Hand-over note after the visit to the hillside vineyard and its landscape contractor.

They mow steep vine rows and overgrown banks with hand tools, because nobody may sit on a machine there. They want a remote-controlled tracked flail mower with a 15 hp diesel. Planned volume: 150 a year.

What it must do:
- Cut grass, brambles and brush among stones, in a strip at least 850 mm wide, without rolling down uncut growth.
- Cutting height set from the handset, 30 to 180 mm.
- Work on slopes up to 30 degrees, whichever way it faces.
- At least 4 km/h on the level.
- Radio control from 300 m.
- Start and travel with the knives at rest.
- If the engine stalls, stay put on the slope, then drive 100 m back to the path without it.
- Loss of radio, or a stop button on the machine, brings tracks and knives to rest.

Limits:
- Their trailer takes 2,000 mm length, 1,300 mm width and 450 kg.
- Nothing higher than 1,050 mm, because of the lowest vine wires.
- The main electrical supply is 24 V, to suit their chargers and lamps.
- Dust, wet grass, thrown stones and hosing down, daily in season.
- Reach to moving parts according to EN ISO 13857.
- Their own mechanic must be able to change knives, belts and tracks.

The maker is a typical builder of small agricultural machines. It has sheet-metal, welding, sawing and machining shops, and buys from foundries, forges, moulders of plastic and rubber, extruders, hardeners, coaters, electronics assemblers and the usual catalogue houses.

# The design

**What the bank asks for**

I take 390 kg as the working mass. Straight up 30 degrees, gravity pulls with 390 x 9.81 x sin 30 = 1,910 N. The sprocket drives at a radius of 86 mm, so each side needs 1,910 x 0.086 / 2 = 82 Nm. Rolling drag of about 7.5 % of the load brings that to 93 Nm. This sizes the drives.

The cut has to be wider than the tracks. Two 150 mm tracks on 760 mm centres measure 910 mm outside, so an 850 mm cut would leave flattened grass. I make the hood 1,000 mm wide inside; the knives then sweep about 975 mm.

**Tracks that move without the engine**

Hydraulic motors would carry the climb all day. They need the engine running, though, and the machine must come home after a stall. I choose two 24 V, 850 W brushless motors, each on a 20:1 worm gearbox. At 3,000 rpm a motor gives 2.7 Nm; times 20 and 82 % efficiency that is 44 Nm at 150 rpm, or 4.9 km/h. Level mowing asks about 16 Nm, of which rolling drag takes 12. The controller's 120 A limit allows 115 Nm, so the 93 Nm climb is possible, but only for minutes. The gearbox is rated at 130 Nm.

The sprocket sits high at the rear, away from stones. A ductile iron carrier on the gearbox's own bolts puts a bearing close to it, so the gearbox doesn't carry the track's pull alone. Three road wheels and an idler run in each folded 5 mm S355 beam. The idler can move 30 mm forward, which takes up about 59 mm of track, nearly one 60 mm link.

**A head that moves without changing its belts**

The engine has to drive a rotor that rises and falls. Hinging the head about the crankshaft would keep the belt length constant, but the rotor is only 670 mm ahead of it: 150 mm of height would tilt the head about 13 degrees, on pivots crowded round the output shaft. Instead deck and head form one weldment, which carries the engine and tilts on two pins behind it. The rotor is 1,020 mm ahead of them, and the same 150 mm takes about 8.5 degrees.

The price is lifting the engine too: about 188 kg at 0.65 m, or 1,200 Nm. The actuator's lever is 217 to 228 mm over its travel, so it pushes with up to 5.5 kN of its 10 kN. At rest it bears 20 kN, over three times the static load. A 12 mm slot at its front pin lets the ground lift the head by its skids.

**From crankshaft to knives**

A belt drive straight from engine to rotor would run through the cutting width, and its 44 mm pulley would leave an uncut strip. I go sideways instead: two B belts to a cross shaft, and two more outside the right side plate down to the rotor. Pulleys of 112 and 140 mm turn 3,600 rpm into 2,880; at 151 mm radius the tips run at about 45.5 m/s. The engine's 32 Nm peak becomes 40 Nm at the rotor. An electromagnetic clutch with a spring brake keeps the knives still for starting and travel.

The rotor is an 89 x 3.2 mm S355 tube with 20 stations at 47.5 mm. Each carries two C45 steel knives back to back, which swing away from stones; their hardening isn't specified yet. A pair spreads over 72 mm, so neighbours overlap by about 25 mm. Each station lies opposite its fellow in the other half, so their pulls hardly bow the tube. The rotor is longer than our lathe takes; a balancing shop trues its journals and balances it.

**Stones, grass and fingers**

The hood's lip is folded back as an apron carrying a rubber flap. The apron's edge is 226 mm from the rotor's axis and the flap hangs 70 mm below it. Even pushed straight inward it stays 226 - 70 - 151 = 5 mm from the knives. Straight below the hood's back, the rear flap would hang from an edge only √(185² + 70²) = 198 mm from the axis: folded level under the head in reversing, it would meet the knives. So the back is folded out by 30 mm towards its foot, and the edge lies √(215² + 70²) = 226 mm from the axis like the front one. The skids' soles lie 19 mm below the knives' circle. Rings on the side plates keep grass off the rotor bearings.

Sheet guards cover the belts. The charging belt gets a close sleeve over a welded tray, because it runs in the open between the main belt guard and the alternator's cover.

**Making 150 a year**

At this volume I avoid press tools. Frame, hood, arms and guards are laser-cut, folded and welded S235 and S355, then powder-coated. Square tube is sawn; the cage's hoops and the push bar are bent. The eight wheels per machine justify sand-cast ductile iron, and the larger pulleys are cast aluminium. Casting asks for draft and even walls; only the pockets stay as cast, and the rest is turned. Drive shafts, cross shaft and axles are turned C45. Engine, clutch, motors, gearboxes, actuator, alternator, tracks, belts, bearings and radio are bought.

**Current and weight at the rear**

Two 12 V, 20 Ah blocks make 24 V, fed by a 28 V, 100 A alternator. A third block starts the engine and is charged by its flywheel coil. All three stand behind the electrical box. Inside the box, 167 mm further forward, their 18 kg would move the mass centre forward by 18 x 167 / 394 = 8 mm, and that costs a degree of downhill stability.

The 24 V main leads are 25 mm², the starter and motor leads 16 mm². Cables leave through grommets and cross the lift pivot with slack. A two-pole isolator cuts both supplies.

**Putting it together and taking it apart**

The welded chassis gets its drives, wheels, box and batteries. On the bench, the rotor rises into the head through slots in the side plates, which the skids then close. The charging belt must go on before the clutch. The finished deck slides in from the front, shims fill the gap at the walls, and two pins and the actuator hold it. Then the tracks go on, with the sprockets unbolted, and after them the lamps and the lid.

Knives come off with one M12 bolt a pair. Main belts slacken by sliding the engine 26 mm, side belts by removing their idler roller. A new charging belt means taking off guards, main belts and clutch, which is poor service access; their mechanic must say whether he can live with it.

**Against the brief**

The model below doesn't yet have the stronger motors, their second brakes, the higher lift arms, the closed belt guard, the narrower guard slots, the seal round the lid's edge and the gentler stop that I call for here. These hold up its release.

- Engine, 15 hp diesel: met. It must bear 30 + 5.8 = 36 degrees nose down with the head lowered, which the supplier must confirm.
- Strip of 850 mm: met, 975 mm. Cutting brush among stones isn't shown; power and knife wear are to be tested.
- No uncut growth rolled down: met by the tracks, 910 mm wide, when driving straight; missed at the edges, where the 50 mm skids and, on the right, the 106 mm deep belt guard run outside the cut. I have to ask the buyer whether it will do if the next pass overlaps and cuts that strip.
- Height 30 to 180 mm: met, about 21 to 200 mm. There is no height sensor; the operator watches the head.
- Slope of 30 degrees: missed uphill, met against tipping downhill at a steady pace. Each motor gives 93 / 16.4 = 5.7 Nm uphill and holds back about 3 downhill; by turns that heats it like a steady 4.5, so it must be rated for 5 Nm, not 2.7. It will be heavier and longer, and the lift arms must run higher to clear it; the motor's size and the arms' strength have to be worked out. Climbing is within peak torque for minutes only; motor heating and grip on wet grass are to be tested. Downhill the length of the tracks decides. On 37 links, with the idlers 60 mm further back, the mass centre would be about 192 mm behind them and 334 mm high, and the mower would tip on to its skids at atan(192 / 334) = 29.9 degrees, or about 28.6 with the head fully raised. So the tracks have 39 links, and the mass centre is about 248 mm behind the idlers and 333 mm high. Raising the head lifts it by 188 x 650 x sin 4.3 / 394 = 23 mm, so the worst case is atan(248 / 356) = 35 degrees. The price is a turn on the spot that takes about 63 Nm a side instead of 59. Facing up 30 degrees, the side that drives forward in such a turn needs 82 + 63 x cos 30 = 137 Nm, over the controller's 115 and the gearbox's 130: missed too. Facing uphill it can turn on the spot only up to about 20 degrees, where 56 + 59 = 115 Nm; on steeper ground it must keep straight or to wide bends, which are to be tested. If the buyer can't work so, gearbox, controller and the motors' 7.5 Nm peak must grow. Tipping is met the other ways: atan(526 / 356) = 56 degrees facing up and, with the mass centre even 100 mm off the middle, atan((380 - 100) / 356) = 38 across.
- 4 km/h: met, 4.9.
- Radio, 300 m: the set is rated at 400 m; to be tested between the vines.
- Knives at rest for starting and travel: met by the clutch.
- Holding after a stall: missed. I estimate 3.0 Nm on each 3.5 Nm brake, too thin a margin. Each motor must get a second 3.5 Nm brake that closes only once the machine stands; what holds it open until then, when a stop has cut the current, has to be worked out. Closed on the move, both could tip it on to its skids downhill, and even one brakes with 0.5 x 3.5 / 3.0 = 0.58 g there, while 248 / 356 x cos 30 = 0.60 g tips it: a gentler stop has to be worked out, then tested.
- 100 m without the engine: to be tested. Uphill at 2.7 km/h it takes 133 s; at an estimated 118 A that is 4.4 Ah, and a 20 Ah lead battery gives much less than 20 at such a current.
- Stopping: button and radio loss both let the spring brakes of tracks and knives close, and stop the engine. Stopping times are to be tested.
- Length 2,000 mm: met, about 1,805 with the head down. Width 1,300 mm: met, 1,170. Height 1,050 mm: met, 930.
- Mass 450 kg: met. I specify 370 kg; the pieces add up to about 394, over my own figure but inside the limit. That leaves 56 kg for the stronger motors and second brakes.
- 24 V main supply: met; only the engine's starter, its relay and the fuel valve run on 12 V.
- Dust, water and stones: sealed bearings, coatings and flaps are in place; hosing and thrown objects are to be tested. Open vent slots in the electrical box would let a hose in, so it breathes through two membrane vents in its front, and elastic sealant fills the grommets round their cables and lies under the voltmeter's rim. The lid laps 22 mm over the walls with a gap of 0.8 mm, which a jet from below may still get past, so a seal there has to be worked out. With so little air passing through, the controller's temperature is to be tested too.
- EN ISO 13857: missed at the main belts, whose guard is open on its inner side and, ahead of the deck, from below. Sheet must close both and still let the engine slide; how it goes round the clutch, and comes off for new belts, has to be worked out. Missed too at the 11 mm vent slots, which need 100 mm: pulleys turn 16 mm behind the side guard's and about 70 mm behind the main belt guard's. Slots and centre holes must shrink to 6 mm. The charging guard's gaps, and the reach to the knives under the flaps and to the tracks, still have to be checked against the tables.
- Changing knives, belts and tracks: possible with hand tools, to be tested with their mechanic; the charging belt is the slow job.

One more weak spot: the mass centre lies well forward on the 774 mm of track on the ground, so the front presses hardest into soft soil; how far it sinks is to be tested.

design.py (build123d, millimetres) builds the pieces and their assembly, and ends with product, the parts list, where each made piece names the folder of its shop programs. Its other words: bodies: what moves as one, the first standing still; joins: how the copies of a body hold; joints: a tree, each at 0 in the pose drawn; loops: pins that close a linkage; couples: gears, screws, belts and cables; rolls: how it runs on the floor; cables: drawn only; order: each copy with the way it comes from, and how far; show: about six seconds of the product at work; along: threaded on before the wire is fixed; yearly: how many are made in a year; spec: the ratings, loads, sizes and flows of such a product; drives: what moves each axis; tools: tool points with their payload. Part 1 of 5:

FILE: design.py
"""Radio-controlled tracked flail mower with a 15 hp diesel.

x runs across to the machine's left, y to the rear, z up. Side views are sketched as (y, z).
The engine deck and the flail head are one weldment that tilts about two pins behind the engine.
"""
import math

from build123d import *


# ---------------------------------------------------------------- axes, as (y, z)
SPROCKET = (362, 292)
IDLER = (-434, 118)  # so far forward that the mower does not tip on to its skids at 30 degrees downhill
ROAD_WHEELS = [(y, 98) for y in (-180, 80, 340)]
PIVOT = (130, 385)
CRANK = (-220, 475)
ALTERNATOR = (-560, 457)
CROSS_SHAFT = (-662, 546)
ROTOR = (-890, 275)
LIFT = (-5.8, 4.3)  # degrees: the cut is 20 to 200 high, and the skids touch the ground at the low end
STROKE = (-22.6, 17.4)  # of the actuator between its end switches, 40 in all

# ---------------------------------------------------------------- stock and standard sizes
BOX_TUBE, BOX_WALL, BOX_CORNER = 50, 3, 6
CLEAR = {3: 3.4, 4: 4.5, 6: 6.6, 8: 9, 10: 11, 12: 13}  # clearance holes
HEXAGON = {6: (10, 4, 5.2, 7.0), 8: (13, 5.3, 6.8, 9.2), 10: (16, 6.4, 8.4, 11.4), 12: (18, 7.5, 10.8, 14.4)}  # flats, head, nut, lock nut
PITCH = {3: 0.5, 4: 0.7, 6: 1, 8: 1.25, 10: 1.5, 12: 1.75}
WASHER = {6: (6.4, 12, 1.6), 8: (8.4, 21, 4), 10: (10.5, 20, 2), 12: (13, 24, 2.5)}  # M8 is DIN 7349, the others ISO 7089
CLINCH = {4: (5.4, 7.9, 2), 6: (8.7, 11, 4)}  # self-clinching nuts: hole, body, height
KEY_W, KEY_H, KEY_SUNK, KEY_HUB = 8, 7, 4, 3.3  # DIN 6885
B6204, B6202 = (20, 28.6, 47, 14), (15, 21.4, 35, 11)  # bore, inner ring, outside, width
SB206, SB206_RING = (30, 40.3, 62, 16), 30  # insert bearing with a plain outside; width of its inner ring
CUP_HEAD, CUP_NECK, NECK_HOLE = (22, 4.8), (10.5, 3.5), 11  # ISO 8678 M10: head, square neck, and the square hole for it
COLLAR = (32, 14)  # DIN 705 A 20
UCF_SIDE, UCF_BOLTS, UCF_FLANGE, UCF_HUB, UCF_BORE = 108, 83, 14, 31, 30  # UCF206
UCF_MIDDLE, UCF_RING = 18, (2.1, 40.2)
BELT_B, BELT_A = (17, 11, 4.2), (13, 8, 3.3)  # top width, height, pitch line below the top
GROOVE_ANGLE, GROOVE_PITCH, GROOVE_EDGE, GROOVE_ROOM = 38, 19, 12.5, 4
JOURNAL_PLAY = 0.02  # comes off each shaft that slides into a bearing or hub
BEARING_GRIP = 0.02  # seats of outer rings that turn are so much tight (N7); shoulder and sleeve shut each ring in
LEAD_IN = 1
DRAFT, CAST_FILLET = 3, 5  # of the pockets that stay as cast
END_THREAD, END_WASHER_T = (10, 22), 4  # a bolt and a thick washer close each shaft

# ---------------------------------------------------------------- chassis
WALL_X, WALL_T = 275, 5
FENDER_X, FENDER_Z, FENDER_NOSE_Y = 372, 432, -488
WALL_FRONT, WALL_REAR, WALL_FOOT = -594, 465, 112
NOSE_RUN, NOSE_DROP, NOSE_T = (88, 106), 125, 3  # the plate that closes each fender's nose
CHASSIS_TUBES = [(-290, 147), (175, 147)]
TRACK_X = 380
BEAM_W, BEAM_T, BEAM_BEND, BEAM_FOOT, BEAM_TOP = 120, 5, 7.5, 72, 184
BEAM_FRONT, BEAM_REAR = -500, 396
TAKE_UP, LET_BACK = 30, 26.5  # of the idler in its slots: forward to tighten the track, and back
BEAM_HOLES = [(-52, 90), (-52, 144)]
SADDLE_Y, SADDLE_Z, SADDLE_T = (-40, 85), (78, 182), 8  # y from the chassis tube
TENSION_X, TENSION_Y, TENSION_T, DRAW_ROD = 45, BEAM_FRONT + 4, 6, (10, 60)
EYE_R, EYE_T, EYE_PLAY = 23, 10, 0.4
DOUBLER, DOUBLER_T = 140, 8
BOX_FRONT, BOX_REAR = 200, 450
PAN_T, PAN_FLOOR, PAN_TOP, PAN_LIP, PAN_REAR = 3, 172, 383, 146, 551  # behind the box, where the batteries weigh against the head
PAN_GROMMETS, PAN_GROMMET_Z = (108, 70, -134), 351
CAGE_X, CAGE_Z, CAGE_D, CAGE_WALL, CAGE_BEND = 350, 915, 30, 2, 64
HOOP = [(-460, 421), (-460, CAGE_Z), (-4, CAGE_Z), (112, 421)]
RAIL_Y, RAIL_LENGTH = (-380, -86), 686
LAMP_X, LAMP_BOLT_Z, LAMP_TAB_T = 182, 884, 4
BEACON, BEACON_T, JUNCTION = (-235, -60, 711), 5, (-304, -4)
JUNCTION_D, JUNCTION_H, JUNCTION_INLET, GLAND_WAY = 64, 104, 24, (-0.25, -0.45, 1)
TIE_Z, TIE_W, TIE_T, LEAD_OFFSET = (540, 640), 4.8, 1.2, (0, 18)  # the lights' lead, from the middle of the leg

# ---------------------------------------------------------------- tracks and their drives
TRACK_W, TRACK_LINKS, TRACK_T, TRACK_CORD, TREAD_H = 150, 39, 13, 6, 15
TREAD = [(-15, 74), (-3, 74), (8, 54), (8, 43), (18, 39), (18, 28), (6, 27), (-3, 15), (-14, 15), (-5, 33), (-4, 51)]  # along, across
SPROCKET_TEETH, SPROCKET_R, SPROCKET_TIP, SPROCKET_T = 9, 80, 91, 12
IDLER_D, ROAD_WHEEL_D, WHEEL_W = 180, 140, 36
WHEEL_RIM, WHEEL_WEB, WHEEL_BOSS = 12, 10, 9  # walls of the castings
AXLE_PLAY = 0.4  # between each sleeve and the beam, until the bolt draws the beam's legs in
SLEEVE_D, SLEEVE_BORE, SLEEVE_LENGTH = 27, 20.1, (BEAM_W - WHEEL_W) / 2 - BEAM_T - AXLE_PLAY
AXLE_LENGTH, AXLE_COLLAR, AXLE_BORE = 2 * SLEEVE_LENGTH + WHEEL_W - 0.4, 26, 12.5
AXLE_SEAT = (AXLE_LENGTH - WHEEL_W) / 2 + B6204[3]
REDUCER_W, REDUCER_HUB, REDUCER_BORE, REDUCER_PCD, WORM_OFFSET, REDUCER_TOP = 103, 112, 25, 95, 63, 95  # size 63
REDUCER_X = WALL_X - DOUBLER_T - REDUCER_W / 2
REDUCER_RATIO, MOTOR_FLANGE, MOTOR_BOLTS = 20, 110, 88
MOTOR_TERMINALS = (72, 30, 74)  # top of the terminal box from the axis; its ends from the flange
CARRIER_D, CARRIER_LENGTH, CARRIER_FLANGE, CARRIER_PILOT = 75, 57, (116, 8), 44
HUB_X, HUB_D, HUB_LENGTH, HUB_SEAT, HUB_PILOT, HUB_PCD = TRACK_X - 28, 88, 40, 22, 40, 70
DRIVE_SHAFT_D, DRIVE_SHAFT_X = 32, REDUCER_X - REDUCER_HUB / 2 + 1
DRIVE_SHAFT_LENGTH = HUB_X + HUB_LENGTH - 1 - DRIVE_SHAFT_X
DRIVE_BEARING_X = WALL_X + WALL_T + CARRIER_LENGTH - SB206[3]
DRIVE_JOURNAL = HUB_X - DRIVE_BEARING_X + 5
DRIVE_KEYS = [(REDUCER_X - DRIVE_SHAFT_X, 50), (HUB_X + HUB_LENGTH / 2 - DRIVE_SHAFT_X, 32)]  # middle, length

# ---------------------------------------------------------------- deck and lift
DECK_Z, DECK_T, DECK_Y, DECK_LIP = 320, 4, (-445, 75), 28
DECK_TONGUE = (50, -530)  # its inner front corner
SHELF_Z, SHELF_T, SHELF_X, SHELF_Y = 410, 5, (-142, 203), (-696, -538)
SHELF_SLOT, SHELF_SLOT_W = (143, -596), 20
ARM_X, ARM_T, ARM_RIM = 256, 6, 4  # the arms stand as a rim along the deck's edges
DECK_TUBES = [(y, DECK_Z - DECK_T - BOX_TUBE / 2) for y in (-190, -400)]
PIVOT_D, PIVOT_BORE, BOSS_D = 20, 20.1, 36
ARM_BOSS_X, ARM_BOSS_LENGTH, WALL_BOSS_LENGTH, BOSS_SCREW = 247, 24, 25, 17
BUSH_OD, BUSH_LENGTH, BUSH_FLANGE, BUSH_GRIP = 23, 21.5, 1.5, 0.08
COLLAR_X = ARM_BOSS_X - BUSH_FLANGE - 0.1  # set on the pins, whatever the width of the welded chassis
PIVOT_SHIM = (28, 1.9)  # two a side, chosen to fill the welded gap as measured, carry the deck's side load into the walls
PIVOT_PIN_X, PIVOT_PIN_LENGTH = WALL_X + WALL_BOSS_LENGTH - 0.2, 72
ACTUATOR_REAR, ACTUATOR_FRONT, ACTUATOR_PIN, PIN_LENGTH, LUG_T = (85, 160), (-160, 160), 12, 30, 8
ACTUATOR_MOTOR = (58, 60)  # from the rod's axis, diameter
FLOAT = 12  # of the keel's slot: the ground can lift the head 55 by its skids
ENGINE_FEET = [(x, y) for x in (-45, 75) for y in (-115, 115)]  # from the crankshaft
ENGINE_FOOT, ENGINE_SLIDE = 135, 26  # the engine slides so far forward to take its belts on, and back to tighten them
JACK, JACK_T, JACK_LENGTH = (ENGINE_FEET[0][0], -400, DECK_Z + 16), 10, 90
CRANK_HEIGHT, CRANK_D, CRANK_SHOULDER = CRANK[1] - DECK_Z, 25, -80
ALT_PLATE_X, ALT_PLATE_T, ALT_EAR_R, ALT_EARS, ALT_SWING = -66, 10, 78, (184, 94), 5
ALT_FACE = ALT_PLATE_X + ALT_PLATE_T
ALT_TOE = 15  # the bracket's foot reaches so far over the head's tube
CHEEK_X, CHEEK_T = (190, ALT_PLATE_X), 4  # the shelf's right cheek stands under the alternator's bracket
ALT_NOTCH = (86, -614)  # the alternator dips into the shelf from its face to this corner
ALT_COVER_X, ALT_COVER_R, ALT_COVER_T, ALT_FOOT, ALT_SIDE_FOOT = (-30, 114), 86, 2, 34, (28, 22)
ALT_SCREWS = [(-14, -666), (98, -666), (131, -588)]

# ---------------------------------------------------------------- engine; outlines are measured from the crankshaft
CRANKCASE = [(-104, -140, 16), (104, -140, 16), (112, 100, 45), (-128, 100, 45), (-124, -20, 200)]
SHROUD_X, GASKET_T, HOUSING_T, RECOIL_X = 103, 8, 10, 177
SHROUD_FLANGE = [(-114, -120, 18), (0, -160, 130), (114, -120, 18), (168, -10, 120), (176, 122, 20), (106, 150, 24), (90, 208, 26), (-74, 208, 26),
                 (-88, 150, 24), (-186, 120, 20), (-154, -30, 200)]
SHROUD = [(0, -143), (76, -116), (134, -55), (152, 30), (132, 104), (96, 150), (85, 184), (64, 199), (8, 201), (-48, 199), (-69, 186), (-79, 156),
          (-112, 126), (-144, 70), (-142, -5), (-112, -72), (-62, -120)]
SHROUD_TAPER = [(3, 1.02), (26, 1), (48, 0.98), (62, 0.945), (70, 0.89), (RECOIL_X - SHROUD_X, 0.81)]  # from the flange, share of the outline
SHROUD_BOLTS = [(-165, 100), (-100, -108), (102, -110), (158, 104)]
FILLER, PUMP, SPEED_LEVER = (26, -64), (-12, -118), (10, -10)  # (x, z), (x, y), (x, z)
GOVERNOR_Y, ROCKER_TOP, DECOMPRESSOR, CAM_BULGE = 138, 344, (-5, 326), (-94, 56)

# ---------------------------------------------------------------- head; outlines are measured from the rotor's axis
CUT, HOOD_T, PLATE_T = 1000, 2.5, 4
HOOD_TOP, HOOD_BACK, FLAP_BACK = 213, 185, 215  # the back is folded out at its foot, to hang the rear flap out of the knives' reach
HOOD = [(FLAP_BACK, -70), (FLAP_BACK, -22), (HOOD_BACK, 8), (HOOD_BACK, 110), (74, HOOD_TOP), (-82, HOOD_TOP), (-160, 144), (-226, 66), (-263, 66), (-263, 37)]
PLATE_NOSE = [(-84, 226, 90), (-172, 155, 160), (-229, 72, 4), (-267, 72, 5), (-267, -180)]
LEFT_PLATE = PLATE_NOSE + [(222, -180), (222, 52, 12), (248, 74, 20), (272, 125, 20), (258, 176, 5), (190, 190, 12), (155, 214, 30), (90, 226, 60)]
RIGHT_PLATE = PLATE_NOSE + [(222, -180), (222, -20, 20), (322, 92, 20), (318, 160, 20), (294, 268, 20), (284, 328, 12), (173, 328, 12),
                            (160, 288, 8), (116, 276, 16), (104, 226, 8)]
PLATE_HEEL, ROTOR_SLOT = -86, 44
HEAD_TUBE = (ROTOR[0] + HOOD_BACK + BOX_TUBE / 2, SHELF_Z - SHELF_T - BOX_TUBE / 2)
HEAD_TUBE_TOP = HEAD_TUBE[1] + BOX_TUBE / 2
SKID_CENTRE, SKID_R, SKID_T, SKID_W, SKID_ARC, SKID_LEAD = (-10, 90), 255, 5, 50, (190, 310), 22
SKID_BOLTS = [(-192, -12), (-112, -88), (118, -82)]
COVER_Y, COVER_SIZE, COVER_RAISED, COVER_H, COVER_T = -4, (848, 150), (808, 112), 20, 1.5
COVER_SCREWS = [(x, COVER_Y + y) for x in (-408, -136, 136, 408) for y in (-66, 66)]
HATCH = (760, 84)
FLAP_W, FLAP_T, FLAP_Z, FLAP_BOLT_Z = 980, 5, (-140, -30), -45
FLAP_BOLTS = [-450 + 180 * i for i in range(6)]
APRON, APRON_LEAN = 107, 25  # the hood's lip is folded back under itself and carries the front flap, out of the knives' reach
BAR_D, BAR_WALL, BAR_BEND, BAR_FOOT, BAR_ANGLE, BAR_REACH = 32, 2, 96, (-107, 77), 120, 414
SOCKET_D, SOCKET_WALL, SOCKET_LENGTH, SOCKET_FROM, SOCKET_SCREW = 40, 3.5, 52, 6, 24
BAR_X = CUT / 2 + PLATE_T + SOCKET_D / 2
WRAP_R, WRAP_T, WRAP_W = 36, 3, 11  # smaller than the rotor's tube, so that no knife can fold on to it
LASHING_X = 205

# ---------------------------------------------------------------- rotor
ROTOR_D, ROTOR_WALL, ROTOR_LENGTH, DISC_T, DISC_X, STUB_D = 89, 3.2, 972, 20, 460, 40
STUB_STOCK, STUB_FLOAT = 1, 3  # left on the journals until the rotor is welded; room behind the free end's bearing
BALANCE_PAD = (40, 20, 8)
STATIONS, STATION_PITCH, STATION_GAP, LUG_PLATE = 20, 47.5, 13, 6
KNIFE_PIVOT_R, KNIFE_T, KNIFE_SHANK, KNIFE_BLADE_W, KNIFE_BEND, KNIFE_BEND_R = 80, 6, 36, 50, 45, 14
KNIFE_KNEE, KNIFE_BLADE, KNIFE_EDGE, KNIFE_BEVEL, KNIFE_LAND = 37, 45, 32, 40, 0.5
KNIFE_REACH = 151  # of the corners; the skids' soles lie 19 further down
KNIFE_BUSH_D, KNIFE_HOLE = 18, 12.3
# One station every 18 degrees. Each lies opposite its fellow in the other half, so that the knives' pull does not bow the tube
STAGGER = [0, 90, 306, 216, 72, 342, 198, 54, 144, 288]  # from the middle to the left end
STATION = [((i - (STATIONS - 1) / 2) * STATION_PITCH, angle) for i, angle in enumerate([a + 180 for a in STAGGER[::-1]] + STAGGER)]

# ---------------------------------------------------------------- belt drives
BIG_PULLEY, ENGINE_PULLEY, ALT_PULLEY = 140, 112, 80  # pitch diameters
PULLEY_W, PULLEY_BOSS, PULLEY_RECESS = 2 * GROOVE_EDGE + GROOVE_PITCH, 4, 6
PULLEY_HUB, PULLEY_RIM, PULLEY_WEB = 52, 9, 12  # of the casting, which is hollow at the back; the rim is measured under the grooves
SUPPORT_X, SUPPORT_T, FLANGE_T, SHAFT_TUBE_D, SHAFT_TUBE_WALL = -244, 8, 8, 57, 3.5
INNER_PULLEY_X = SUPPORT_X + SUPPORT_T + UCF_RING[1]
OUTER_PULLEY_X = -CUT / 2 - PLATE_T - UCF_RING[1]
SEAT_LENGTH = UCF_RING[1] - UCF_RING[0] + PULLEY_W + PULLEY_BOSS - PULLEY_RECESS - 1  # under a bearing and a pulley
SHIM_T = 2  # the shaft's tube and its collar are short by this; two shims of 0.5 to 3.5 make up the welded gap as measured
SHAFT_COLLAR = (-CUT / 2 - PLATE_T - UCF_RING[0], SUPPORT_X + SUPPORT_T + UCF_RING[0] - SHIM_T)
CROSS_SHAFT_D, CROSS_SHAFT_LENGTH = 35, SHAFT_COLLAR[1] - SHAFT_COLLAR[0] + SHIM_T + 2 * SEAT_LENGTH
PULLEY_KEY, KEY_FROM_END, ENGINE_KEY = 32, 20, 100
STUB_SHOULDER = CUT / 2 + PLATE_T + UCF_RING[0] - DISC_X
ALT_BELT_X, ALT_SHEAVE_W = CRANK_SHOULDER - 12, 24
ENGINE_PULLEY_X = INNER_PULLEY_X + PULLEY_W
CHARGING_LENGTH, CRANKCASE_X = ALT_SHEAVE_W + 2, -70
CLUTCH_D, CLUTCH_DISCS, CLUTCH_ARM = 124, 16, 78
CLUTCH_HUB = CRANK_SHOULDER - CHARGING_LENGTH - ENGINE_PULLEY_X
CLUTCH_BUSH = (ENGINE_PULLEY_X - CRANKCASE_X, 8 - CLUTCH_HUB)  # ends of the torque arm's bush, from the pulley's back
CRANK_INSIDE = 170  # of the crankshaft, behind its shoulder
CRANK_LENGTH = CRANK_INSIDE + CRANK_SHOULDER - ENGINE_PULLEY_X + PULLEY_W + PULLEY_BOSS - PULLEY_RECESS - 1
SIDE_RUN = (CROSS_SHAFT[0] - ROTOR[0], CROSS_SHAFT[1] - ROTOR[1])
SIDE_ANGLE = math.degrees(math.atan2(SIDE_RUN[1], SIDE_RUN[0]))
LEVER_PIVOT, JOCKEY, LEVER_CLAMP = (133, 252), (162, 118), (176, 160)  # from the rotor
LEVER_T, LEVER_SWING, JOCKEY_D = 8, 14, BIG_PULLEY
POST_D, POST_PILOT, POST_THREAD = 20, 16, (8, 18)
POST_SHOULDER = -OUTER_PULLEY_X - CUT / 2 - PLATE_T
GUARD_T, SIDE_GUARD_X = 1.5, (-608, -524)
SIDE_GUARD = [(230, -135, 2), (400, -95, 2), (445, -52, 2), (445, 40, 2), (394, 98, 2), (-95, 98, 92), (-95, -97, 92)]  # along and across the belts
SIDE_GUARD_TABS, TAB_T, TAB_REACH = [(4, 0.58), (0, 0.36), (6, 0.55)], 3, 22  # edge of the outline, share of its length
BELT_GUARD_X = (-268, -142)
BELT_GUARD = [(542, -42), (500, -6), (0, 92), (-72, 92), (-103, 63), (-103, -76)]  # from the cross shaft
GUARD_FOOT, GUARD_SCREWS = 30, [(-215, CROSS_SHAFT[0] + BELT_GUARD[0][0] + 17), (-123, -666)]
PAD_SIZE, PAD_T = 28, 6
ANGLE_Y, ANGLE_LEGS, ANGLE_T, ANGLE_SLOT = (-692, -570), (28, 22), 3, 36
CHARGING_GUARD_X = (-113, -79)  # inside; the guard is a close sleeve round the charging belt
CHARGING_GUARD = [(-90, 522), (-90, 552), (CRANK[0], 552), (-600, 514), (-620, 494)]
CHARGING_GUARD_MIDDLE, CHARGING_GUARD_GAP = sum(CHARGING_GUARD_X) / 2, 4  # to the tray, the shelf and the clutch
CHARGING_SCREW_Y, CHARGING_SCREW_Z, CHARGING_SLOT = -637, 534, 4  # of the front and the rear screw
TRAY_X, TRAY_T, TRAY_Z, TRAY_LAP = (-118, -75), 3, SHELF_Z - SHELF_T, 16
TRAY_LEG_Y, TRAY_BACK = (-200, -140), CHARGING_GUARD[0][0] - GUARD_T

# ---------------------------------------------------------------- electrics
BOX_X, BOX_T, BOX_END_T, BOX_FLOOR, BOX_TOP = 270, 2, 3, 385, 560
LID_T, LID_Z, LID_PLAY = 1.5, (538, 606), 0.8
BOX_BOLTS, BOX_PAD = [(x, y) for x in (248, -248) for y in (222, 429)], 28
LID_SCREWS = [(225, 549), (425, 549)]
LID_SEAL = (7, 18, 1)  # bore, outside, thickness
STOP_BUTTON, ISOLATOR, ISOLATOR_SCREWS = (368, 492), (322, 415), 64
ISOLATOR_GROMMET = (418, 462)
FLOOR_GROMMETS = {"plus": (108, 416), "minus": (70, 416), "alternator": (10, 418), "12 V": (-140, 418), "left": (185, 256), "right": (-185, 256)}
FRONT_GROMMET, LOW_GROMMETS = (-205, 500), {"alternator": (100, 358), "starter": (-129, 358)}  # (x, z)
FRONT_FOOT, FRONT_LIP, MOTOR_ROOM = 176, 22, 55
VENTS, VENT_D = [(170, 480), (222, 480)], 12  # (x, z) in the box's front
REAR_SCREWS, REAR_SCREW_Z, REAR_COVER_TOP = (-240, -80, 80, 240), (158, 408), 378
AERIAL, METER = (200, 500), (0, 490)  # (x, z) on the rear wall
BATTERY, BATTERY_POSTS = (77, 181, 167), (22, 74.5)  # 20 Ah block
FOAM, FOAM_FITTED = (70, 20, 5), WALL_X - 1.5 * BATTERY[1]
BATTERY_X, BATTERY_Y, BATTERY_Z = (BATTERY[1], 0, -BATTERY[1]), BOX_REAR + FOAM_FITTED + BATTERY[0] / 2, PAN_FLOOR + PAN_T
STRAP_T, STRAP_W, STRAP_BOLT_Z, STRAP_SLOT = 3, 30, 365, 5
STRAP_Y = BOX_REAR + BATTERY[0] + 2 * FOAM_FITTED
CONTROLLER, CONTROLLER_HOLES = (-68, 305), (100, 170)
BOARD, BOARD_SIZE, BOARD_HOLES, BOARD_T, STANDOFF = (92, 292), (128, 150), (118, 140), 2, 8
TERMINALS = {"supply": (-28, 67), "radio": (16, 67), "contactor": (-45.5, -67), "engine": (-25.5, -67), "clutch": (-2.5, -67),
             "lamps": (14.5, -67), "lift": (41.5, -67)}  # on the board
TERMINAL_H = 10
RECEIVER, CONTACTOR, FUSE, FUSE_BOX, STARTER_RELAY, EAR_PITCH = (205, 388), (-212, 394), (208, 320), (-208, 338), (-208, 296), 72
CONSOLE_X, CONSOLE_W, CONSOLE_Y, CONSOLE_TOP, CONSOLE_T, CONSOLE_FOOT = -318, 64, (215, 420), 524, 3, 26
CONSOLE_SCREWS = [(CONSOLE_X + x, y) for x in (-18, 18) for y in (CONSOLE_Y[0] - 16, CONSOLE_Y[1] + 16)]
THROTTLE, THROTTLE_LEAN, THROTTLE_SWING, THROTTLE_LENGTH, BOWDEN_Z = (330, 500), 48, 96, 230, 466
STOP_LEVER_X, STOP_LEVER, STOP_LEAN, STOP_SWING = -362, (376, 452), -22, 40
KEY_SWITCH, KEY_GROMMET = (CONSOLE_X, 245), (245, 484)
TRANSMITTER = (42, 290)

BASE = (Align.CENTER, Align.CENTER, Align.MIN)
HANGING = (Align.CENTER, Align.CENTER, Align.MAX)
X, Y, Z = Vector(1, 0, 0), Vector(0, 1, 0), Vector(0, 0, 1)


# ================================================================ sketching aids
def polar(r, angle, centre=(0, 0)):
    return (centre[0] + r * math.cos(math.radians(angle)), centre[1] + r * math.sin(math.radians(angle)))


def square(pitch, centre=(0, 0)):
    a, b = pitch if isinstance(pitch, tuple) else (pitch, pitch)
    return [(centre[0] + i * a / 2, centre[1] + j * b / 2) for i in (-1, 1) for j in (-1, 1)]


def outline(corners):
    """A closed outline; a corner (u, v, r) is rounded."""
    with BuildSketch() as sketch:
        Polygon(*[c[:2] for c in corners], align=None)
        for corner in corners:
            if len(corner) > 2:
                fillet(sketch.vertices().sort_by_distance((*corner[:2], 0))[0], corner[2])
    return sketch.sketch


def folded(corners, t):
    """The section of a folded sheet that lies to the left of the line. A corner's third figure is its inside radius (t if left out)."""
    points = [Vector(*c[:2]) for c in corners]
    lefts = [Z.cross(b - a).normalized() for a, b in zip(points, points[1:])]
    near, far = [corners[0][:2]], [tuple(points[0] + lefts[0] * t)[:2]]
    for corner, point, a, b in zip(corners[1:], points[1:], lefts, lefts[1:]):
        r = corner[2] if len(corner) > 2 else t
        turns_left = a.cross(b).Z > 0
        near.append((*corner[:2], r + t * turns_left))
        far.append((*tuple(point + (a + b) * (t / (1 + a.dot(b))))[:2], r + t * (not turns_left)))
    return outline(near + [corners[-1][:2], tuple(points[-1] + lefts[-1] * t)[:2]] + far[::-1])


def bowed(r, t, arc, lead, centre=(0, 0)):
    """The section of a rolled strip with a straight lead at each end."""
    with BuildSketch() as sketch:
        with BuildLine():
            tips = []
            for radius in (r, r + t):
                ends = [polar(radius, a, centre) for a in arc]
                ThreePointArc(ends[0], polar(radius, sum(arc) / 2, centre), ends[1])
                tips.append([polar(lead, a + turn, end) for a, turn, end in zip(arc, (-90, 90), ends)])
                for end, tip in zip(ends, tips[-1]):
                    Line(end, tip)
            for inner, outer in zip(*tips):
                Line(inner, outer)
        make_face()
    return sketch.sketch


def wrap(wheels, grow=0):
    """The line of a belt round (u, v, r) wheels, anticlockwise; a negative r runs on its back."""
    wheels = [(u, v, r + grow) for u, v, r in wheels]
    normals = [math.degrees(math.atan2(b[1] - a[1], b[0] - a[0]) - math.acos((a[2] - b[2]) / math.dist(a[:2], b[:2])))
               for a, b in zip(wheels, wheels[1:] + wheels[:1])]
    with BuildLine() as line:
        for i, (u, v, r) in enumerate(wheels):
            start, end, following = normals[i - 1], normals[i], wheels[(i + 1) % len(wheels)]
            swept = (end - start) % 360 if r > 0 else -((start - end) % 360)
            ThreePointArc(*[polar(r, start + swept * share, (u, v)) for share in (0, 0.5, 1)])
            Line(polar(r, end, (u, v)), polar(following[2], end, following[:2]))
    return line.wire()


def holes(points, d):
    with Locations(*points):
        Circle(d / 2, mode=Mode.SUBTRACT)


def swing_slot(pivot, at, swing, width):
    """A slot through a point, curved about a pivot, for a swing of so many degrees each way."""
    angle = math.degrees(math.atan2(at[1] - pivot[1], at[0] - pivot[0]))
    with BuildSketch() as slot:
        SlotArc(CenterArc(pivot, math.dist(pivot, at), angle - swing, 2 * swing), width)
    return slot.sketch


def drill(points, way, d, depth):
    """Holes that start at the points and run the given way."""
    with Locations(*[Plane(p, z_dir=way).location for p in points]):
        Cylinder(d / 2, depth, align=BASE, mode=Mode.SUBTRACT)


def tap(points, way, d, depth):
    """Blind threads, with the core hole drilled three pitches deeper."""
    core, deep = d - PITCH[d], depth + 3 * PITCH[d]
    section = [(0, 0), (d / 2, 0), (d / 2, depth), (core / 2, depth), (core / 2, deep), (0, deep + 0.3 * core)]
    for point in points:
        plane = Plane(point, z_dir=way)
        revolve(plane * Plane.XZ * outline(section), Axis(point, way), mode=Mode.SUBTRACT)


def turn(section, mode=Mode.ADD):
    """A body of revolution about z through (r, z) corners."""
    revolve(Plane.XZ * outline(section), Axis.Z, mode=mode)


def block(xs, ys, zs, r=0, mode=Mode.ADD):
    """A block between pairs of limits, with its upright edges rounded."""
    extrude(Plane.XY.offset(zs[0]) * outline([(*c, r) if r else c for c in ((xs[0], ys[0]), (xs[1], ys[0]), (xs[1], ys[1]), (xs[0], ys[1]))]),
            amount=zs[1] - zs[0], dir=Z, mode=mode)


def boss(start, way, d, length):
    with Locations(Plane(start, z_dir=way).location):
        Cylinder(d / 2, length, align=BASE)


def keyway(bore, length):
    """A hub's keyway, on the +x side."""
    block((0, bore / 2 + KEY_HUB), (-KEY_W / 2, KEY_W / 2), (0, length), mode=Mode.SUBTRACT)


def keyseat(d, middle, length):
    """A shaft's keyseat, on the +x side."""
    with Locations(Plane((d / 2 - KEY_SUNK, 0, middle), x_dir=Z, z_dir=X).location):
        add(make_key(length), mode=Mode.SUBTRACT)


def shaft_section(steps):
    """The section of a stepped shaft from (diameter, length) steps, with a lead-in at both ends."""
    corners, z = [], 0
    for d, length in steps:
        corners += [(d / 2, z), (d / 2, z + length)]
        z += length
    first, last = corners[0][0], corners[-1][0]
    return [(0, 0), (first - LEAD_IN, 0), (first, LEAD_IN), *corners[1:-1], (last, z - LEAD_IN), (last - LEAD_IN, z), (0, z)]


def tube(d, wall, length):
    with BuildPart() as part:
        with BuildSketch():
            Circle(d / 2)
            Circle(d / 2 - wall, mode=Mode.SUBTRACT)
        extrude(amount=length)
    return part.part


def box_tube(length):
    with BuildPart() as part:
        with BuildSketch(Plane.YZ):
            RectangleRounded(BOX_TUBE, BOX_TUBE, BOX_CORNER)
            RectangleRounded(BOX_TUBE - 2 * BOX_WALL, BOX_TUBE - 2 * BOX_WALL, BOX_CORNER - BOX_WALL, mode=Mode.SUBTRACT)
        extrude(amount=length / 2, both=True)
    return part.part


def tray(width, depth, height, t):
    """A sheet with four flanges folded down to z = 0; the flanges close up at the corners."""
    with BuildPart() as part:
        for plane, span, length in ((Plane.YZ, depth, width), (Plane.XZ, width, depth)):
            with BuildSketch(plane):
                add(folded([(span / 2, 0), (span / 2, height), (-span / 2, height), (-span / 2, 0)], t))
            extrude(amount=length / 2 - 2 * t, both=True)
            with BuildSketch(plane):
                with Locations(((t - span) / 2, 0), ((span - t) / 2, 0)):
                    Rectangle(t, height - 2 * t - 1.5, align=(Align.CENTER, Align.MIN))
            extrude(amount=length / 2 - t - 0.2, both=True)
    return part.part


def dome(d, height, r):
    """A cylinder with its top edge rounded."""
    with BuildPart() as part:
        turn([(0, 0), (d / 2, 0), (d / 2, height, r), (0, height)])
    return part.part


def bent_tube(corners, d, wall, radius):
    with BuildPart() as part:
        with BuildLine() as path:
            FilletPolyline(*corners, radius=radius)
        with BuildSketch(Plane(corners[0], z_dir=Vector(corners[1]) - Vector(corners[0]))):
            Circle(d / 2)
            Circle(d / 2 - wall, mode=Mode.SUBTRACT)
        sweep(path=path.wire())
    return part.part


def leg_y(z):
    """Where the cage's slanted rear leg passes a height."""
    (y0, z0), (y1, z1) = HOOP[2:]
    return y0 + (y1 - y0) * (z - z0) / (z1 - z0)


# ================================================================ chassis
def fender_threads(side):
    """(x, y, thread) for the isolator on the left, and for the hand levers and their bracket on the right."""
    x, y = ISOLATOR if side > 0 else (CONSOLE_X, THROTTLE[0])
    return [(x, y + end * ISOLATOR_SCREWS / 2, 4) for end in (1, -1)] + [(*at, 6) for at in CONSOLE_SCREWS if side < 0]


def side_wall(threads):
    """Side wall and fender. Its inner face is x = 0."""
    reach, bend = FENDER_X - WALL_X, 2 * WALL_T
    with BuildPart() as wall:
        with BuildSketch(Plane.XZ.offset(-PAN_REAR)):
            add(folded([(reach, FENDER_Z), (0, FENDER_Z), (0, WALL_FOOT)], WALL_T))
        extrude(amount=PAN_REAR - WALL_FRONT)
        with BuildSketch():
            add(outline([(0, WALL_FRONT), (bend + 2, WALL_FRONT), (reach, FENDER_NOSE_Y, 10), (reach, WALL_REAR, 20),
                         (bend, WALL_REAR), (bend, PAN_REAR), (0, PAN_REAR)]))
        extrude(amount=FENDER_Z, mode=Mode.INTERSECT)
        with BuildSketch(Plane.YZ):
            add(outline([(WALL_FRONT, FENDER_Z), (WALL_FRONT, 290, 20), (-330, WALL_FOOT, 20), (420, WALL_FOOT, 10), (PAN_REAR, PAN_LIP - 4, 4),
                         (PAN_REAR, PAN_TOP, 10), (WALL_REAR, PAN_TOP, 10), (WALL_REAR, FENDER_Z)]))
            with Locations(*CHASSIS_TUBES):
                RectangleRounded(BOX_TUBE + 0.4, BOX_TUBE + 0.4, BOX_CORNER, mode=Mode.SUBTRACT)
            add(reducer_pattern(SPROCKET), mode=Mode.SUBTRACT)
            holes([PIVOT], BOSS_D + 0.4)
        extrude(amount=reach, mode=Mode.INTERSECT)
        with BuildSketch(Plane.XY.offset(FENDER_Z)):  # the cage's legs stand in these
            with Locations((CAGE_X - WALL_X, HOOP[0][0])):
                Circle(CAGE_D / 2 + 0.2)
            with Locations((CAGE_X - WALL_X, leg_y(FENDER_Z - WALL_T / 2) + 0.4)):
                SlotOverall(CAGE_D + 4, CAGE_D + 0.4, rotation=90)
            with Locations((37, 99)):
                Circle(7)
            for x, y, d in threads:
                with Locations((abs(x) - WALL_X, y)):
                    Circle(d / 2)
        extrude(amount=-WALL_T, mode=Mode.SUBTRACT)
    return wall.part


def make_left_wall():
    return side_wall(fender_threads(1))


def make_right_wall():
    with BuildPart() as wall:
        add(mirror(side_wall(fender_threads(-1)), Plane.YZ, mode=Mode.PRIVATE))
    return wall.part


def pivot_boss(bore, length):
    """Reamed in line with its fellow after welding."""
    with BuildPart() as part:
        turn([(bore / 2 + 0.5, 0), (BOSS_D / 2, 0), (BOSS_D / 2, length), (bore / 2 + 0.5, length), (bore / 2, length - 0.5), (bore / 2, 0.5)])
    return part.part


def make_wall_boss():
    """Holds a pivot pin, which a set screw keeps from turning. z = 0 is the wall's inner face."""
    with BuildPart() as part:
        add(pivot_boss(PIVOT_BORE, WALL_BOSS_LENGTH))
        drill([(BOSS_D / 2, 0, BOSS_SCREW)], -X, 6, BOSS_D / 2)
    return part.part


def make_fender_nose():
    """Closes the slanted nose under the fender. It meets the wall at x = 0 and the fender at y = 0."""
    length = math.hypot(*NOSE_RUN)
    with BuildPart() as nose:
        with BuildSketch():
            add(outline([(0, -NOSE_DROP), (8, -NOSE_DROP), (length, -6), (length, 0), (10, 0), (0, -8)]))
        extrude(amount=NOSE_T / 2, both=True)
    return nose.part


def reducer_bolts(centre=(0, 0)):
    return [polar(REDUCER_PCD / 2, 45 + 90 * i, centre) for i in range(4)]


def reducer_pattern(centre=(0, 0)):
    """Holes for the face of a size 63 worm reducer."""
    with BuildSketch() as sketch:
        with Locations(centre):
            Circle(CARRIER_PILOT / 2)
        with Locations(*reducer_bolts(centre)):
            Circle(CLEAR[8] / 2)
    return sketch.sketch


def make_doubler():
    with BuildPart() as plate:
        with BuildSketch():
            RectangleRounded(DOUBLER, DOUBLER, 15)
            add(reducer_pattern(), mode=Mode.SUBTRACT)
        extrude(amount=DOUBLER_T)
    return plate.part


def make_chassis_tube():
    return box_tube(2 * (TRACK_X - SADDLE_T) - BEAM_W)


def make_saddle():
    """Spreads the moment at a chassis tube's end over the whole height of the beam's leg."""
    with BuildPart() as saddle:
        with BuildSketch(Plane.YZ):
            add(outline([(SADDLE_Y[i], SADDLE_Z[j], 12) for i, j in ((0, 0), (1, 0), (1, 1), (0, 1))]))
        extrude(amount=SADDLE_T / 2, both=True)
    return saddle.part


def make_track_beam():
    half, flat = BEAM_W / 2, BEAM_TOP - BEAM_T - BEAM_BEND - 2
    with BuildPart() as beam:
        with BuildSketch(Plane.XZ.offset(-BEAM_REAR)):
            add(folded([(half, BEAM_FOOT), (half, BEAM_TOP, BEAM_BEND), (-half, BEAM_TOP, BEAM_BEND), (-half, BEAM_FOOT)], BEAM_T))
        extrude(amount=BEAM_REAR - BEAM_FRONT)
        with BuildSketch(Plane.YZ):
            add(outline([(BEAM_FRONT, BEAM_FOOT, 15), (BEAM_REAR - 26, BEAM_FOOT, 8), (BEAM_REAR, flat), (BEAM_REAR, BEAM_TOP),
                         (BEAM_FRONT + 36, BEAM_TOP), (BEAM_FRONT + 36, flat), (BEAM_FRONT, 146, 15)]))
            holes(ROAD_WHEELS, CLEAR[12])
            holes(BEAM_HOLES, CLEAR[10])
            with Locations((IDLER[0] + (LET_BACK - TAKE_UP) / 2, IDLER[1])):
                SlotCenterToCenter(TAKE_UP + LET_BACK, CLEAR[12], mode=Mode.SUBTRACT)
        extrude(amount=half, both=True, mode=Mode.INTERSECT)
        block((-37, 37), (BEAM_FRONT, IDLER[0] + 119), (flat, BEAM_TOP), 15, Mode.SUBTRACT)  # the idler and the track's guide lugs pass here
    return beam.part


def make_tension_lug():
    """At the beam's nose, where a spanner reaches the nut that draws the idler forward. Its welded edge is x = 0."""
    reach = BEAM_W / 2 - BEAM_T - TENSION_X
    with BuildPart() as lug:
        with BuildSketch():
            add(outline([(0, -20), (reach + 11, -13, 6), (reach + 11, 13, 6), (0, 20)]))
            holes([(reach, 0)], CLEAR[DRAW_ROD[0]])
        extrude(amount=TENSION_T / 2, both=True)
    return lug.part


def make_battery_pan():
    """Ties the walls together at the rear. Its lip is folded down, so that the batteries slide straight out."""
    front, lip = BOX_REAR - PAN_T, PAN_REAR - PAN_T
    with BuildPart() as pan:
        with BuildSketch(Plane.YZ):
            add(folded([(front, PAN_TOP), (front, PAN_FLOOR), (lip, PAN_FLOOR), (lip, PAN_LIP)], PAN_T))
        extrude(amount=WALL_X, both=True)
        drill([(x, front, PAN_GROMMET_Z) for x in PAN_GROMMETS], Y, 30, PAN_T)
        drill([(x, front, STRAP_BOLT_Z) for x in BATTERY_X], Y, CLINCH[6][0], PAN_T)
        drill([(x, lip, REAR_SCREW_Z[0]) for x in REAR_SCREWS], Y, CLINCH[6][0], PAN_T)
        with BuildSketch(Plane.XY.offset(PAN_FLOOR)):  # the straps hook into these, and water drains through them
            with Locations(*[(x, STRAP_Y + STRAP_T / 2) for x in BATTERY_X]):
                SlotOverall(STRAP_W + 8, STRAP_SLOT)
        extrude(amount=PAN_T, mode=Mode.SUBTRACT)
    return pan.part


def make_box_pad():
    """The box stands on four of these. Its origin is the thread; the edge at +x is welded to the wall."""
    reach, half = WALL_X - BOX_BOLTS[0][0], BOX_PAD / 2
    with BuildPart() as pad:
        with BuildSketch():
            add(outline([(-12, -half, 6), (reach, -half), (reach, half), (-12, half, 6)]))
            holes([(0, 0)], 6)
        extrude(amount=PAD_T)
    return pad.part

def make_actuator_lug():
    """Its origin is the pin. Its fork is welded to three faces of the rear tube."""
    face, low = CHASSIS_TUBES[1][0] - BOX_TUBE / 2 - ACTUATOR_REAR[0], CHASSIS_TUBES[1][1] - ACTUATOR_REAR[1]
    tip, half, prong = face + BOX_TUBE - BOX_CORNER, BOX_TUBE / 2 + 0.2, 14
    with BuildPart() as lug:
        with BuildSketch(Plane.YZ):
            add(outline([(-16, -16, 14), (20, -16, 20), (face - 12, low - half - prong, 12), (tip, low - half - prong, 8), (tip, low - half), (face, low - half),
                         (face, low + half), (tip, low + half), (tip, low + half + prong, 8), (face - 12, low + half + prong, 12), (20, 16, 20), (-16, 16, 14)]))
            holes([(0, 0)], ACTUATOR_PIN + 0.3)
        extrude(amount=LUG_T / 2, both=True)
    return lug.part


def make_cage_hoop():
    return bent_tube([(0, y, z) for y, z in HOOP], CAGE_D, CAGE_WALL, CAGE_BEND)


def make_cage_rail():
    with BuildPart() as rail:
        add(tube(CAGE_D, CAGE_WALL, RAIL_LENGTH).moved(Plane.YZ.offset(-RAIL_LENGTH / 2).location))
        drill([(side * CAGE_X, -CAGE_D, 0) for side in (-1, 1)], Y, CAGE_D + 0.04, 2 * CAGE_D)  # coped to the hoops
    return rail.part


def make_lamp_tab():
    """Its origin is the lamp's bolt."""
    top = CAGE_Z - CAGE_D / 2 - LAMP_BOLT_Z
    with BuildPart() as tab:
        with BuildSketch():
            add(outline([(-15, -11, 8), (15, -11, 8), (15, top), (-15, top)]))
            holes([(0, 0)], CLEAR[6])
        extrude(amount=LAMP_TAB_T / 2, both=True)
    return tab.part


def make_beacon_bracket():
    """Its origin is the beacon's stud. It carries the lights' junction box too; the notch lies against the cage's right rear leg."""
    box = (JUNCTION[0] - BEACON[0], JUNCTION[1] - BEACON[1])
    leg = (-CAGE_X - BEACON[0], leg_y(BEACON[2] - BEACON_T / 2) - BEACON[1])
    with BuildPart() as bracket:
        with BuildSketch():
            add(Face(wrap([(0, 0, 42), (*box, 30)])))
            with Locations(box):
                Rectangle(math.dist(box, leg) - 5, 44, rotation=math.degrees(math.atan2(leg[1] - box[1], leg[0] - box[0])), align=(Align.MIN, Align.CENTER))
            with Locations(leg):
                SlotOverall(CAGE_D + 2.2, CAGE_D + 0.1, rotation=90, mode=Mode.SUBTRACT)
            holes([(0, 0), box], CLEAR[10])
        extrude(amount=BEACON_T, dir=-Z)
    return bracket.part


# ================================================================ running gear
TRACK_WHEELS = [(*SPROCKET, SPROCKET_R), (*IDLER, IDLER_D / 2), (*ROAD_WHEELS[-1], ROAD_WHEEL_D / 2)]
TRACK_LINE = wrap(TRACK_WHEELS, TRACK_CORD)


def link(number):
    """A place on the track's cord: x along it, y across, z outward."""
    share = number / TRACK_LINKS % 1
    at, along = TRACK_LINE @ share, TRACK_LINE % share
    return Plane((0, at.X, at.Y), x_dir=(0, along.X, along.Y), z_dir=(0, along.Y, -along.X))


def make_track():
    """Rubber track 150 x 60 x 39, with a window between each two steel cores."""
    with BuildPart() as track:
        with BuildSketch(Plane.YZ):
            add(Face(wrap(TRACK_WHEELS, TRACK_T)))
            add(Face(wrap(TRACK_WHEELS)), mode=Mode.SUBTRACT)
        extrude(amount=TRACK_W / 2, both=True)
        treads = {side: Solid.extrude(outline([(a, side * b) for a, b in TREAD]).face(), Z * (TREAD_H + 5)) for side in (1, -1)}
        add([link(i + 0.25 * side).offset(TRACK_T - TRACK_CORD - 4) * treads[side] for i in range(TRACK_LINKS) for side in (1, -1)])
        extrude(Plane.YZ * Face(wrap(TRACK_WHEELS, TRACK_T + TREAD_H)), amount=TRACK_W, both=True, mode=Mode.INTERSECT)
        guide = Solid.extrude((Plane.XZ * outline([(-12, 0), (-5, -24), (5, -24), (12, 0)])).face(), Y * 13)
        add([link(i + 0.5) * Pos(0, y - 6.5, -2) * guide for i in range(TRACK_LINKS) for y in (-27, 27)])
        with Locations(*[link(i).location for i in range(TRACK_LINKS)]):
            Box(30, SPROCKET_T + 6, 3 * TRACK_T, mode=Mode.SUBTRACT)
    return track.part


def pocket(hub, rim, face, floor):
    """The section of a cast ring-shaped pocket between two radii, with its draft and fillets. It runs on past the face, through the stock."""
    way, slope = math.copysign(1, face - floor), math.tan(math.radians(DRAFT))
    past, lean = 6, abs(face - floor) * slope
    return [(hub - past * slope, face + way * past), (hub + lean, floor, CAST_FILLET), (rim - lean, floor, CAST_FILLET), (rim + past * slope, face + way * past)]


def wheel_pockets(d, width, bearing):
    return [pocket(bearing[2] / 2 + WHEEL_BOSS, d / 2 - WHEEL_RIM, side * width / 2, side * WHEEL_WEB / 2) for side in (1, -1)]


def wheel(d, width, bearing):
    """A cast wheel: rim, web and hub, with a shouldered bearing seat in each face."""
    seat, deep, half, r = (bearing[2] - BEARING_GRIP) / 2, bearing[3], width / 2, d / 2
    side = [(seat - 3, half - deep), (seat, half - deep), (seat, half - 0.5), (seat + 0.5, half), (r - 2, half), (r, half - 2)]
    with BuildPart() as part:
        turn(side + [(a, -b) for a, b in side[::-1]])
        for section in wheel_pockets(d, width, bearing):
            turn(section, Mode.SUBTRACT)
    return part.part


def make_road_wheel():
    return wheel(ROAD_WHEEL_D, WHEEL_W, B6204)


def make_idler():
    return wheel(IDLER_D, WHEEL_W, B6204)


def make_axle():
    """One bolt goes through it and both legs of the beam."""
    seat = (B6204[0] - JOURNAL_PLAY, AXLE_SEAT)
    with BuildPart() as axle:
        turn(shaft_section([seat, (AXLE_COLLAR, AXLE_LENGTH - 2 * AXLE_SEAT), seat]))
        drill([(0, 0, 0)], Z, AXLE_BORE, AXLE_LENGTH)
    return axle.part


def make_axle_sleeve():
    """Its chamfer leads the wheel in between the beam's legs."""
    r, bore = SLEEVE_D / 2, SLEEVE_BORE / 2
    with BuildPart() as sleeve:
        turn([(bore, 0), (r, 0), (r, SLEEVE_LENGTH - LEAD_IN), (r - LEAD_IN, SLEEVE_LENGTH), (bore, SLEEVE_LENGTH)])
    return sleeve.part


def make_draw_eye():
    """Goes over a sleeve of the idler's axle; the draw rod is welded to its flat, on the -x side."""
    with BuildPart() as eye:
        with BuildSketch():
            Circle(EYE_R)
            add(outline([(-EYE_R, -8), (-12, -19), (-12, 19), (-EYE_R, 8)]))
            holes([(-EYE_PLAY / 2, 0)], SLEEVE_D + EYE_PLAY)
        extrude(amount=EYE_T / 2, both=True)
    return eye.part


def make_drive_shaft():
    seat = REDUCER_BORE - JOURNAL_PLAY
    with BuildPart() as shaft:
        turn(shaft_section([(seat, REDUCER_HUB - 1), (DRIVE_SHAFT_D, DRIVE_SHAFT_LENGTH - REDUCER_HUB - HUB_LENGTH - DRIVE_JOURNAL + 2),
                            (SB206[0] - JOURNAL_PLAY, DRIVE_JOURNAL), (seat, HUB_LENGTH - 1)]))
        tap([(0, 0, 0)], Z, *END_THREAD)
        tap([(0, 0, DRIVE_SHAFT_LENGTH)], -Z, *END_THREAD)
        for middle, length in DRIVE_KEYS:
            keyseat(REDUCER_BORE, middle, length)
    return shaft.part


def make_bearing_carrier():
    """Holds the drive shaft's outer bearing close to the sprocket, on the reducer's own bolts. z = 0 is the wall's outer face."""
    (flange, t), r, pilot = CARRIER_FLANGE, CARRIER_D / 2, CARRIER_PILOT / 2 - 0.15
    seat, floor, bore = (SB206[2] - BEARING_GRIP) / 2, CARRIER_LENGTH - SB206[3], DRIVE_SHAFT_D / 2 + 2
    with BuildPart() as carrier:
        turn([(bore, -4), (pilot - 0.5, -4), (pilot, -3.5), (pilot, 0), (flange / 2, 0), (flange / 2, t - 1), (flange / 2 - 1, t), (r, t),
              (r, CARRIER_LENGTH - 1), (r - 1, CARRIER_LENGTH), (seat + 0.5, CARRIER_LENGTH), (seat, CARRIER_LENGTH - 0.5), (seat, floor),
              (seat - 3, floor), (seat - 3, t + 4), (bore, t + 4)])
        drill([(*p, 0) for p in reducer_bolts()], Z, CLEAR[8], t)
    return carrier.part


def make_drive_bearing_inner():
    """Two grub screws lock it to the shaft wherever it comes to lie."""
    with BuildPart() as ring:
        add(tube(SB206[1], (SB206[1] - SB206[0]) / 2, SB206_RING))
        for angle in (60, 180):
            drill([(*polar(SB206[1] / 2, angle), SB206_RING - 6)], (*polar(-1, angle), 0), 3.4, 3)
    return ring.part


def hub_bolts():
    return [polar(HUB_PCD / 2, 45 + 90 * i) for i in range(4)]


def make_sprocket_hub():
    bore, r, pilot = REDUCER_BORE / 2, HUB_D / 2, HUB_PILOT / 2 - 0.1
    with BuildPart() as hub:
        turn([(bore + 0.5, 0), (r - 1, 0), (r, 1), (r, HUB_SEAT), (pilot, HUB_SEAT), (pilot, HUB_LENGTH - 1), (pilot - 1, HUB_LENGTH),
              (bore + 0.5, HUB_LENGTH), (bore, HUB_LENGTH - 0.5), (bore, 0.5)])
        keyway(REDUCER_BORE, HUB_LENGTH)
        drill([(*p, 0) for p in hub_bolts()], Z, 8, HUB_SEAT)
    return hub.part


def make_sprocket():
    with BuildPart() as sprocket:
        with BuildSketch():
            Circle(SPROCKET_R)
            with PolarLocations(0, SPROCKET_TEETH):
                add(outline([(SPROCKET_R - 4, -13), (SPROCKET_TIP, -7, 3), (SPROCKET_TIP, 7, 3), (SPROCKET_R - 4, 13)]))
            holes([(0, 0)], HUB_PILOT + 0.1)
            holes(hub_bolts(), CLEAR[8])
        extrude(amount=SPROCKET_T)
    return sprocket.part


def make_reducer_case():
    """Size 63 worm reducer. z is the output's axis; the worm stands along y."""
    with BuildPart() as case:
        with BuildSketch():
            add(outline([(-100, -72, 14), (72, -72, 14), (72, 72, 14), (-100, 72, 14)]))
        extrude(amount=42, both=True)
        Cylinder(57, REDUCER_W)
        boss((-WORM_OFFSET, 72, 0), Y, 72, REDUCER_TOP - 72)
        block((-WORM_OFFSET - MOTOR_FLANGE / 2, -WORM_OFFSET + MOTOR_FLANGE / 2), (REDUCER_TOP - 12, REDUCER_TOP), (-MOTOR_FLANGE / 2, MOTOR_FLANGE / 2))
        for y in (-48, -24, 0, 24, 48):  # cooling ribs
            block((-104, -100), (y - 2, y + 2), (-36, 36))
        Cylinder(47, 40, mode=Mode.SUBTRACT)
        Cylinder(20.05, REDUCER_W, mode=Mode.SUBTRACT)
        drill([(-WORM_OFFSET, -30.05, 0)], Y, 42, 60.1)
        drill([(-WORM_OFFSET, -56, 0)], Y, 28.1, REDUCER_TOP + 56)
        for side in (-1, 1):
            drill([(*p, side * REDUCER_W / 2) for p in reducer_bolts()], Z * -side, 8, 16)
        drill([(a, REDUCER_TOP, b) for a, b in square(MOTOR_BOLTS, (-WORM_OFFSET, 0))], -Y, 6, 12)
    return case.part


def make_reducer_wheel():
    with BuildPart() as wheel_:
        Cylinder(20, REDUCER_HUB)
        Cylinder(44.5, 30)
        Cylinder(REDUCER_BORE / 2, REDUCER_HUB, mode=Mode.SUBTRACT)
        block((0, REDUCER_BORE / 2 + KEY_HUB), (-KEY_W / 2, KEY_W / 2), (-REDUCER_HUB / 2, REDUCER_HUB / 2), mode=Mode.SUBTRACT)
    return wheel_.part


def make_reducer_worm():
    """Along -z from the motor's face."""
    with BuildPart() as worm:
        turn([(0, -REDUCER_TOP - 55), (14, -REDUCER_TOP - 55), (14, -REDUCER_TOP - 30), (18, -REDUCER_TOP - 30), (18, 30 - REDUCER_TOP),
              (14, 30 - REDUCER_TOP), (14, -3), (0, -3)])
        drill([(0, 0, 0)], -Z, 14, 34)
        block((0, 9.3), (-2.5, 2.5), (-34, 0), mode=Mode.SUBTRACT)
    return worm.part


def make_motor_stator():
    with BuildPart() as stator:
        block((-MOTOR_FLANGE / 2, MOTOR_FLANGE / 2), (-MOTOR_FLANGE / 2, MOTOR_FLANGE / 2), (0, 10), 8)
        Cylinder(48, 130, align=BASE)
        with PolarLocations(49, 12, start_angle=0):
            with Locations((0, 0, 24)):
                Box(6, 4, 96, align=BASE)
        block((-26, 26), (40, MOTOR_TERMINALS[0]), MOTOR_TERMINALS[1:], 4)
        drill([(0, 0, 20)], Z, 57, 92)
        drill([(0, 0, 0)], Z, 15.1, 130)
        drill([(*p, 0) for p in square(MOTOR_BOLTS)], Z, CLEAR[6], 10)
    return stator.part


def make_motor_rotor():
    with BuildPart() as rotor:
        turn([(0, -32), (6.99, -32), (6.99, 0), (7.5, 0), (7.5, 20.2), (28, 20.2), (28, 111.8), (7.5, 111.8), (7.5, 144), (33, 144), (33, 151), (0, 151)])
        block((0, 9), (-2.5, 2.5), (-30, -5))  # key DIN 6885, 5 x 5
    return rotor.part


def make_motor_brake():
    with BuildPart() as brake:
        turn([(8, 130), (51.5, 130), (51.5, 169), (47.5, 173), (0, 173), (0, 151.3), (34, 151.3), (34, 143.7), (8, 143.7)])
    return brake.part


# ================================================================ deck and lift
def make_lift_arm():
    """Runs just inside the chassis wall, from the pivot along the deck's edge to the head's tube."""
    rim, (y, z), half = DECK_Z + ARM_RIM, HEAD_TUBE, BOX_TUBE / 2
    with BuildPart() as arm:
        with BuildSketch(Plane.YZ):
            add(outline([(PIVOT[0] + 28, PIVOT[1] + 28, 26), (PIVOT[0] - 16, PIVOT[1] + 28, 30), (-30, rim, 60), (DECK_Y[0] - 30, rim, 60),
                         (y + half + 24, z + 12, 30), (y + half, z + 12), (y + half, z - half), (y - 19, z - half), (y - 19, 330, 10),
                         (-470, 254, 200), (-190, 238, 400), (20, 238, 60), (PIVOT[0] + 28, 372, 30)]))
            holes([PIVOT], BOSS_D + 0.4)
        extrude(amount=ARM_T, dir=X)
    return arm.part


def make_arm_boss():
    return pivot_boss(BUSH_OD, ARM_BOSS_LENGTH)


def make_deck_tube():
    return box_tube(2 * ARM_X)


def make_keel():
    """Carries the actuator's push into both deck tubes."""
    (rear, z), (front, _), half = DECK_TUBES[0], DECK_TUBES[1], BOX_TUBE / 2
    y, pin = ACTUATOR_FRONT
    with BuildPart() as keel:
        with BuildSketch(Plane.YZ):
            add(outline([(y + FLOAT + 16, pin - 16, 14), (y + FLOAT + 16, pin + 20, 20), (rear + half + 35, z + 19, 6), (rear + half, z + 19), (rear + half, z - half),
                         (rear - half, z - half), (rear - half, z + 19), (front + half, z + 19), (front + half, z - half), (front - 19, z - half),
                         (front - 19, z - half - 14, 6), (-240, 232, 30), (y - 22, pin - 16, 14)]))
            with Locations((y + FLOAT / 2, pin)):  # the deck's weight keeps the pin at the front end
                SlotCenterToCenter(FLOAT, ACTUATOR_PIN + 0.3, mode=Mode.SUBTRACT)
        extrude(amount=LUG_T / 2, both=True)
    return keel.part


def make_deck_plate():
    """Reaches from arm to arm. Its rear edge is folded down, and a tongue runs on towards the shelf."""
    with BuildPart() as deck:
        with BuildSketch(Plane.YZ):
            add(folded([(DECK_Y[1], -DECK_LIP), (DECK_Y[1], 0), (DECK_Y[0], 0)], DECK_T))
        extrude(amount=ARM_X, both=True)
        block((DECK_TONGUE[0], CHEEK_X[0]), (DECK_TONGUE[1], DECK_Y[0] + 10), (-DECK_T, 0), 8)
        with BuildSketch():
            with Locations(*[(x, CRANK[0] + y) for x, y in ENGINE_FEET]):
                SlotCenterToCenter(2 * ENGINE_SLIDE, CLEAR[10], rotation=90)
            with Locations(GUARD_SCREWS[0]):
                Circle(CLEAR[8] / 2)
        extrude(amount=-DECK_T, mode=Mode.SUBTRACT)
    return deck.part


def make_jack_lug():
    """Its origin is the screw that pushes the engine back against its belts."""
    foot = DECK_Z - JACK[2]
    with BuildPart() as lug:
        with BuildSketch():
            add(outline([(-22, foot), (22, foot), (13, 14, 8), (-13, 14, 8)]))
            holes([(0, 0)], 10)
        extrude(amount=JACK_T / 2, both=True)
    return lug.part
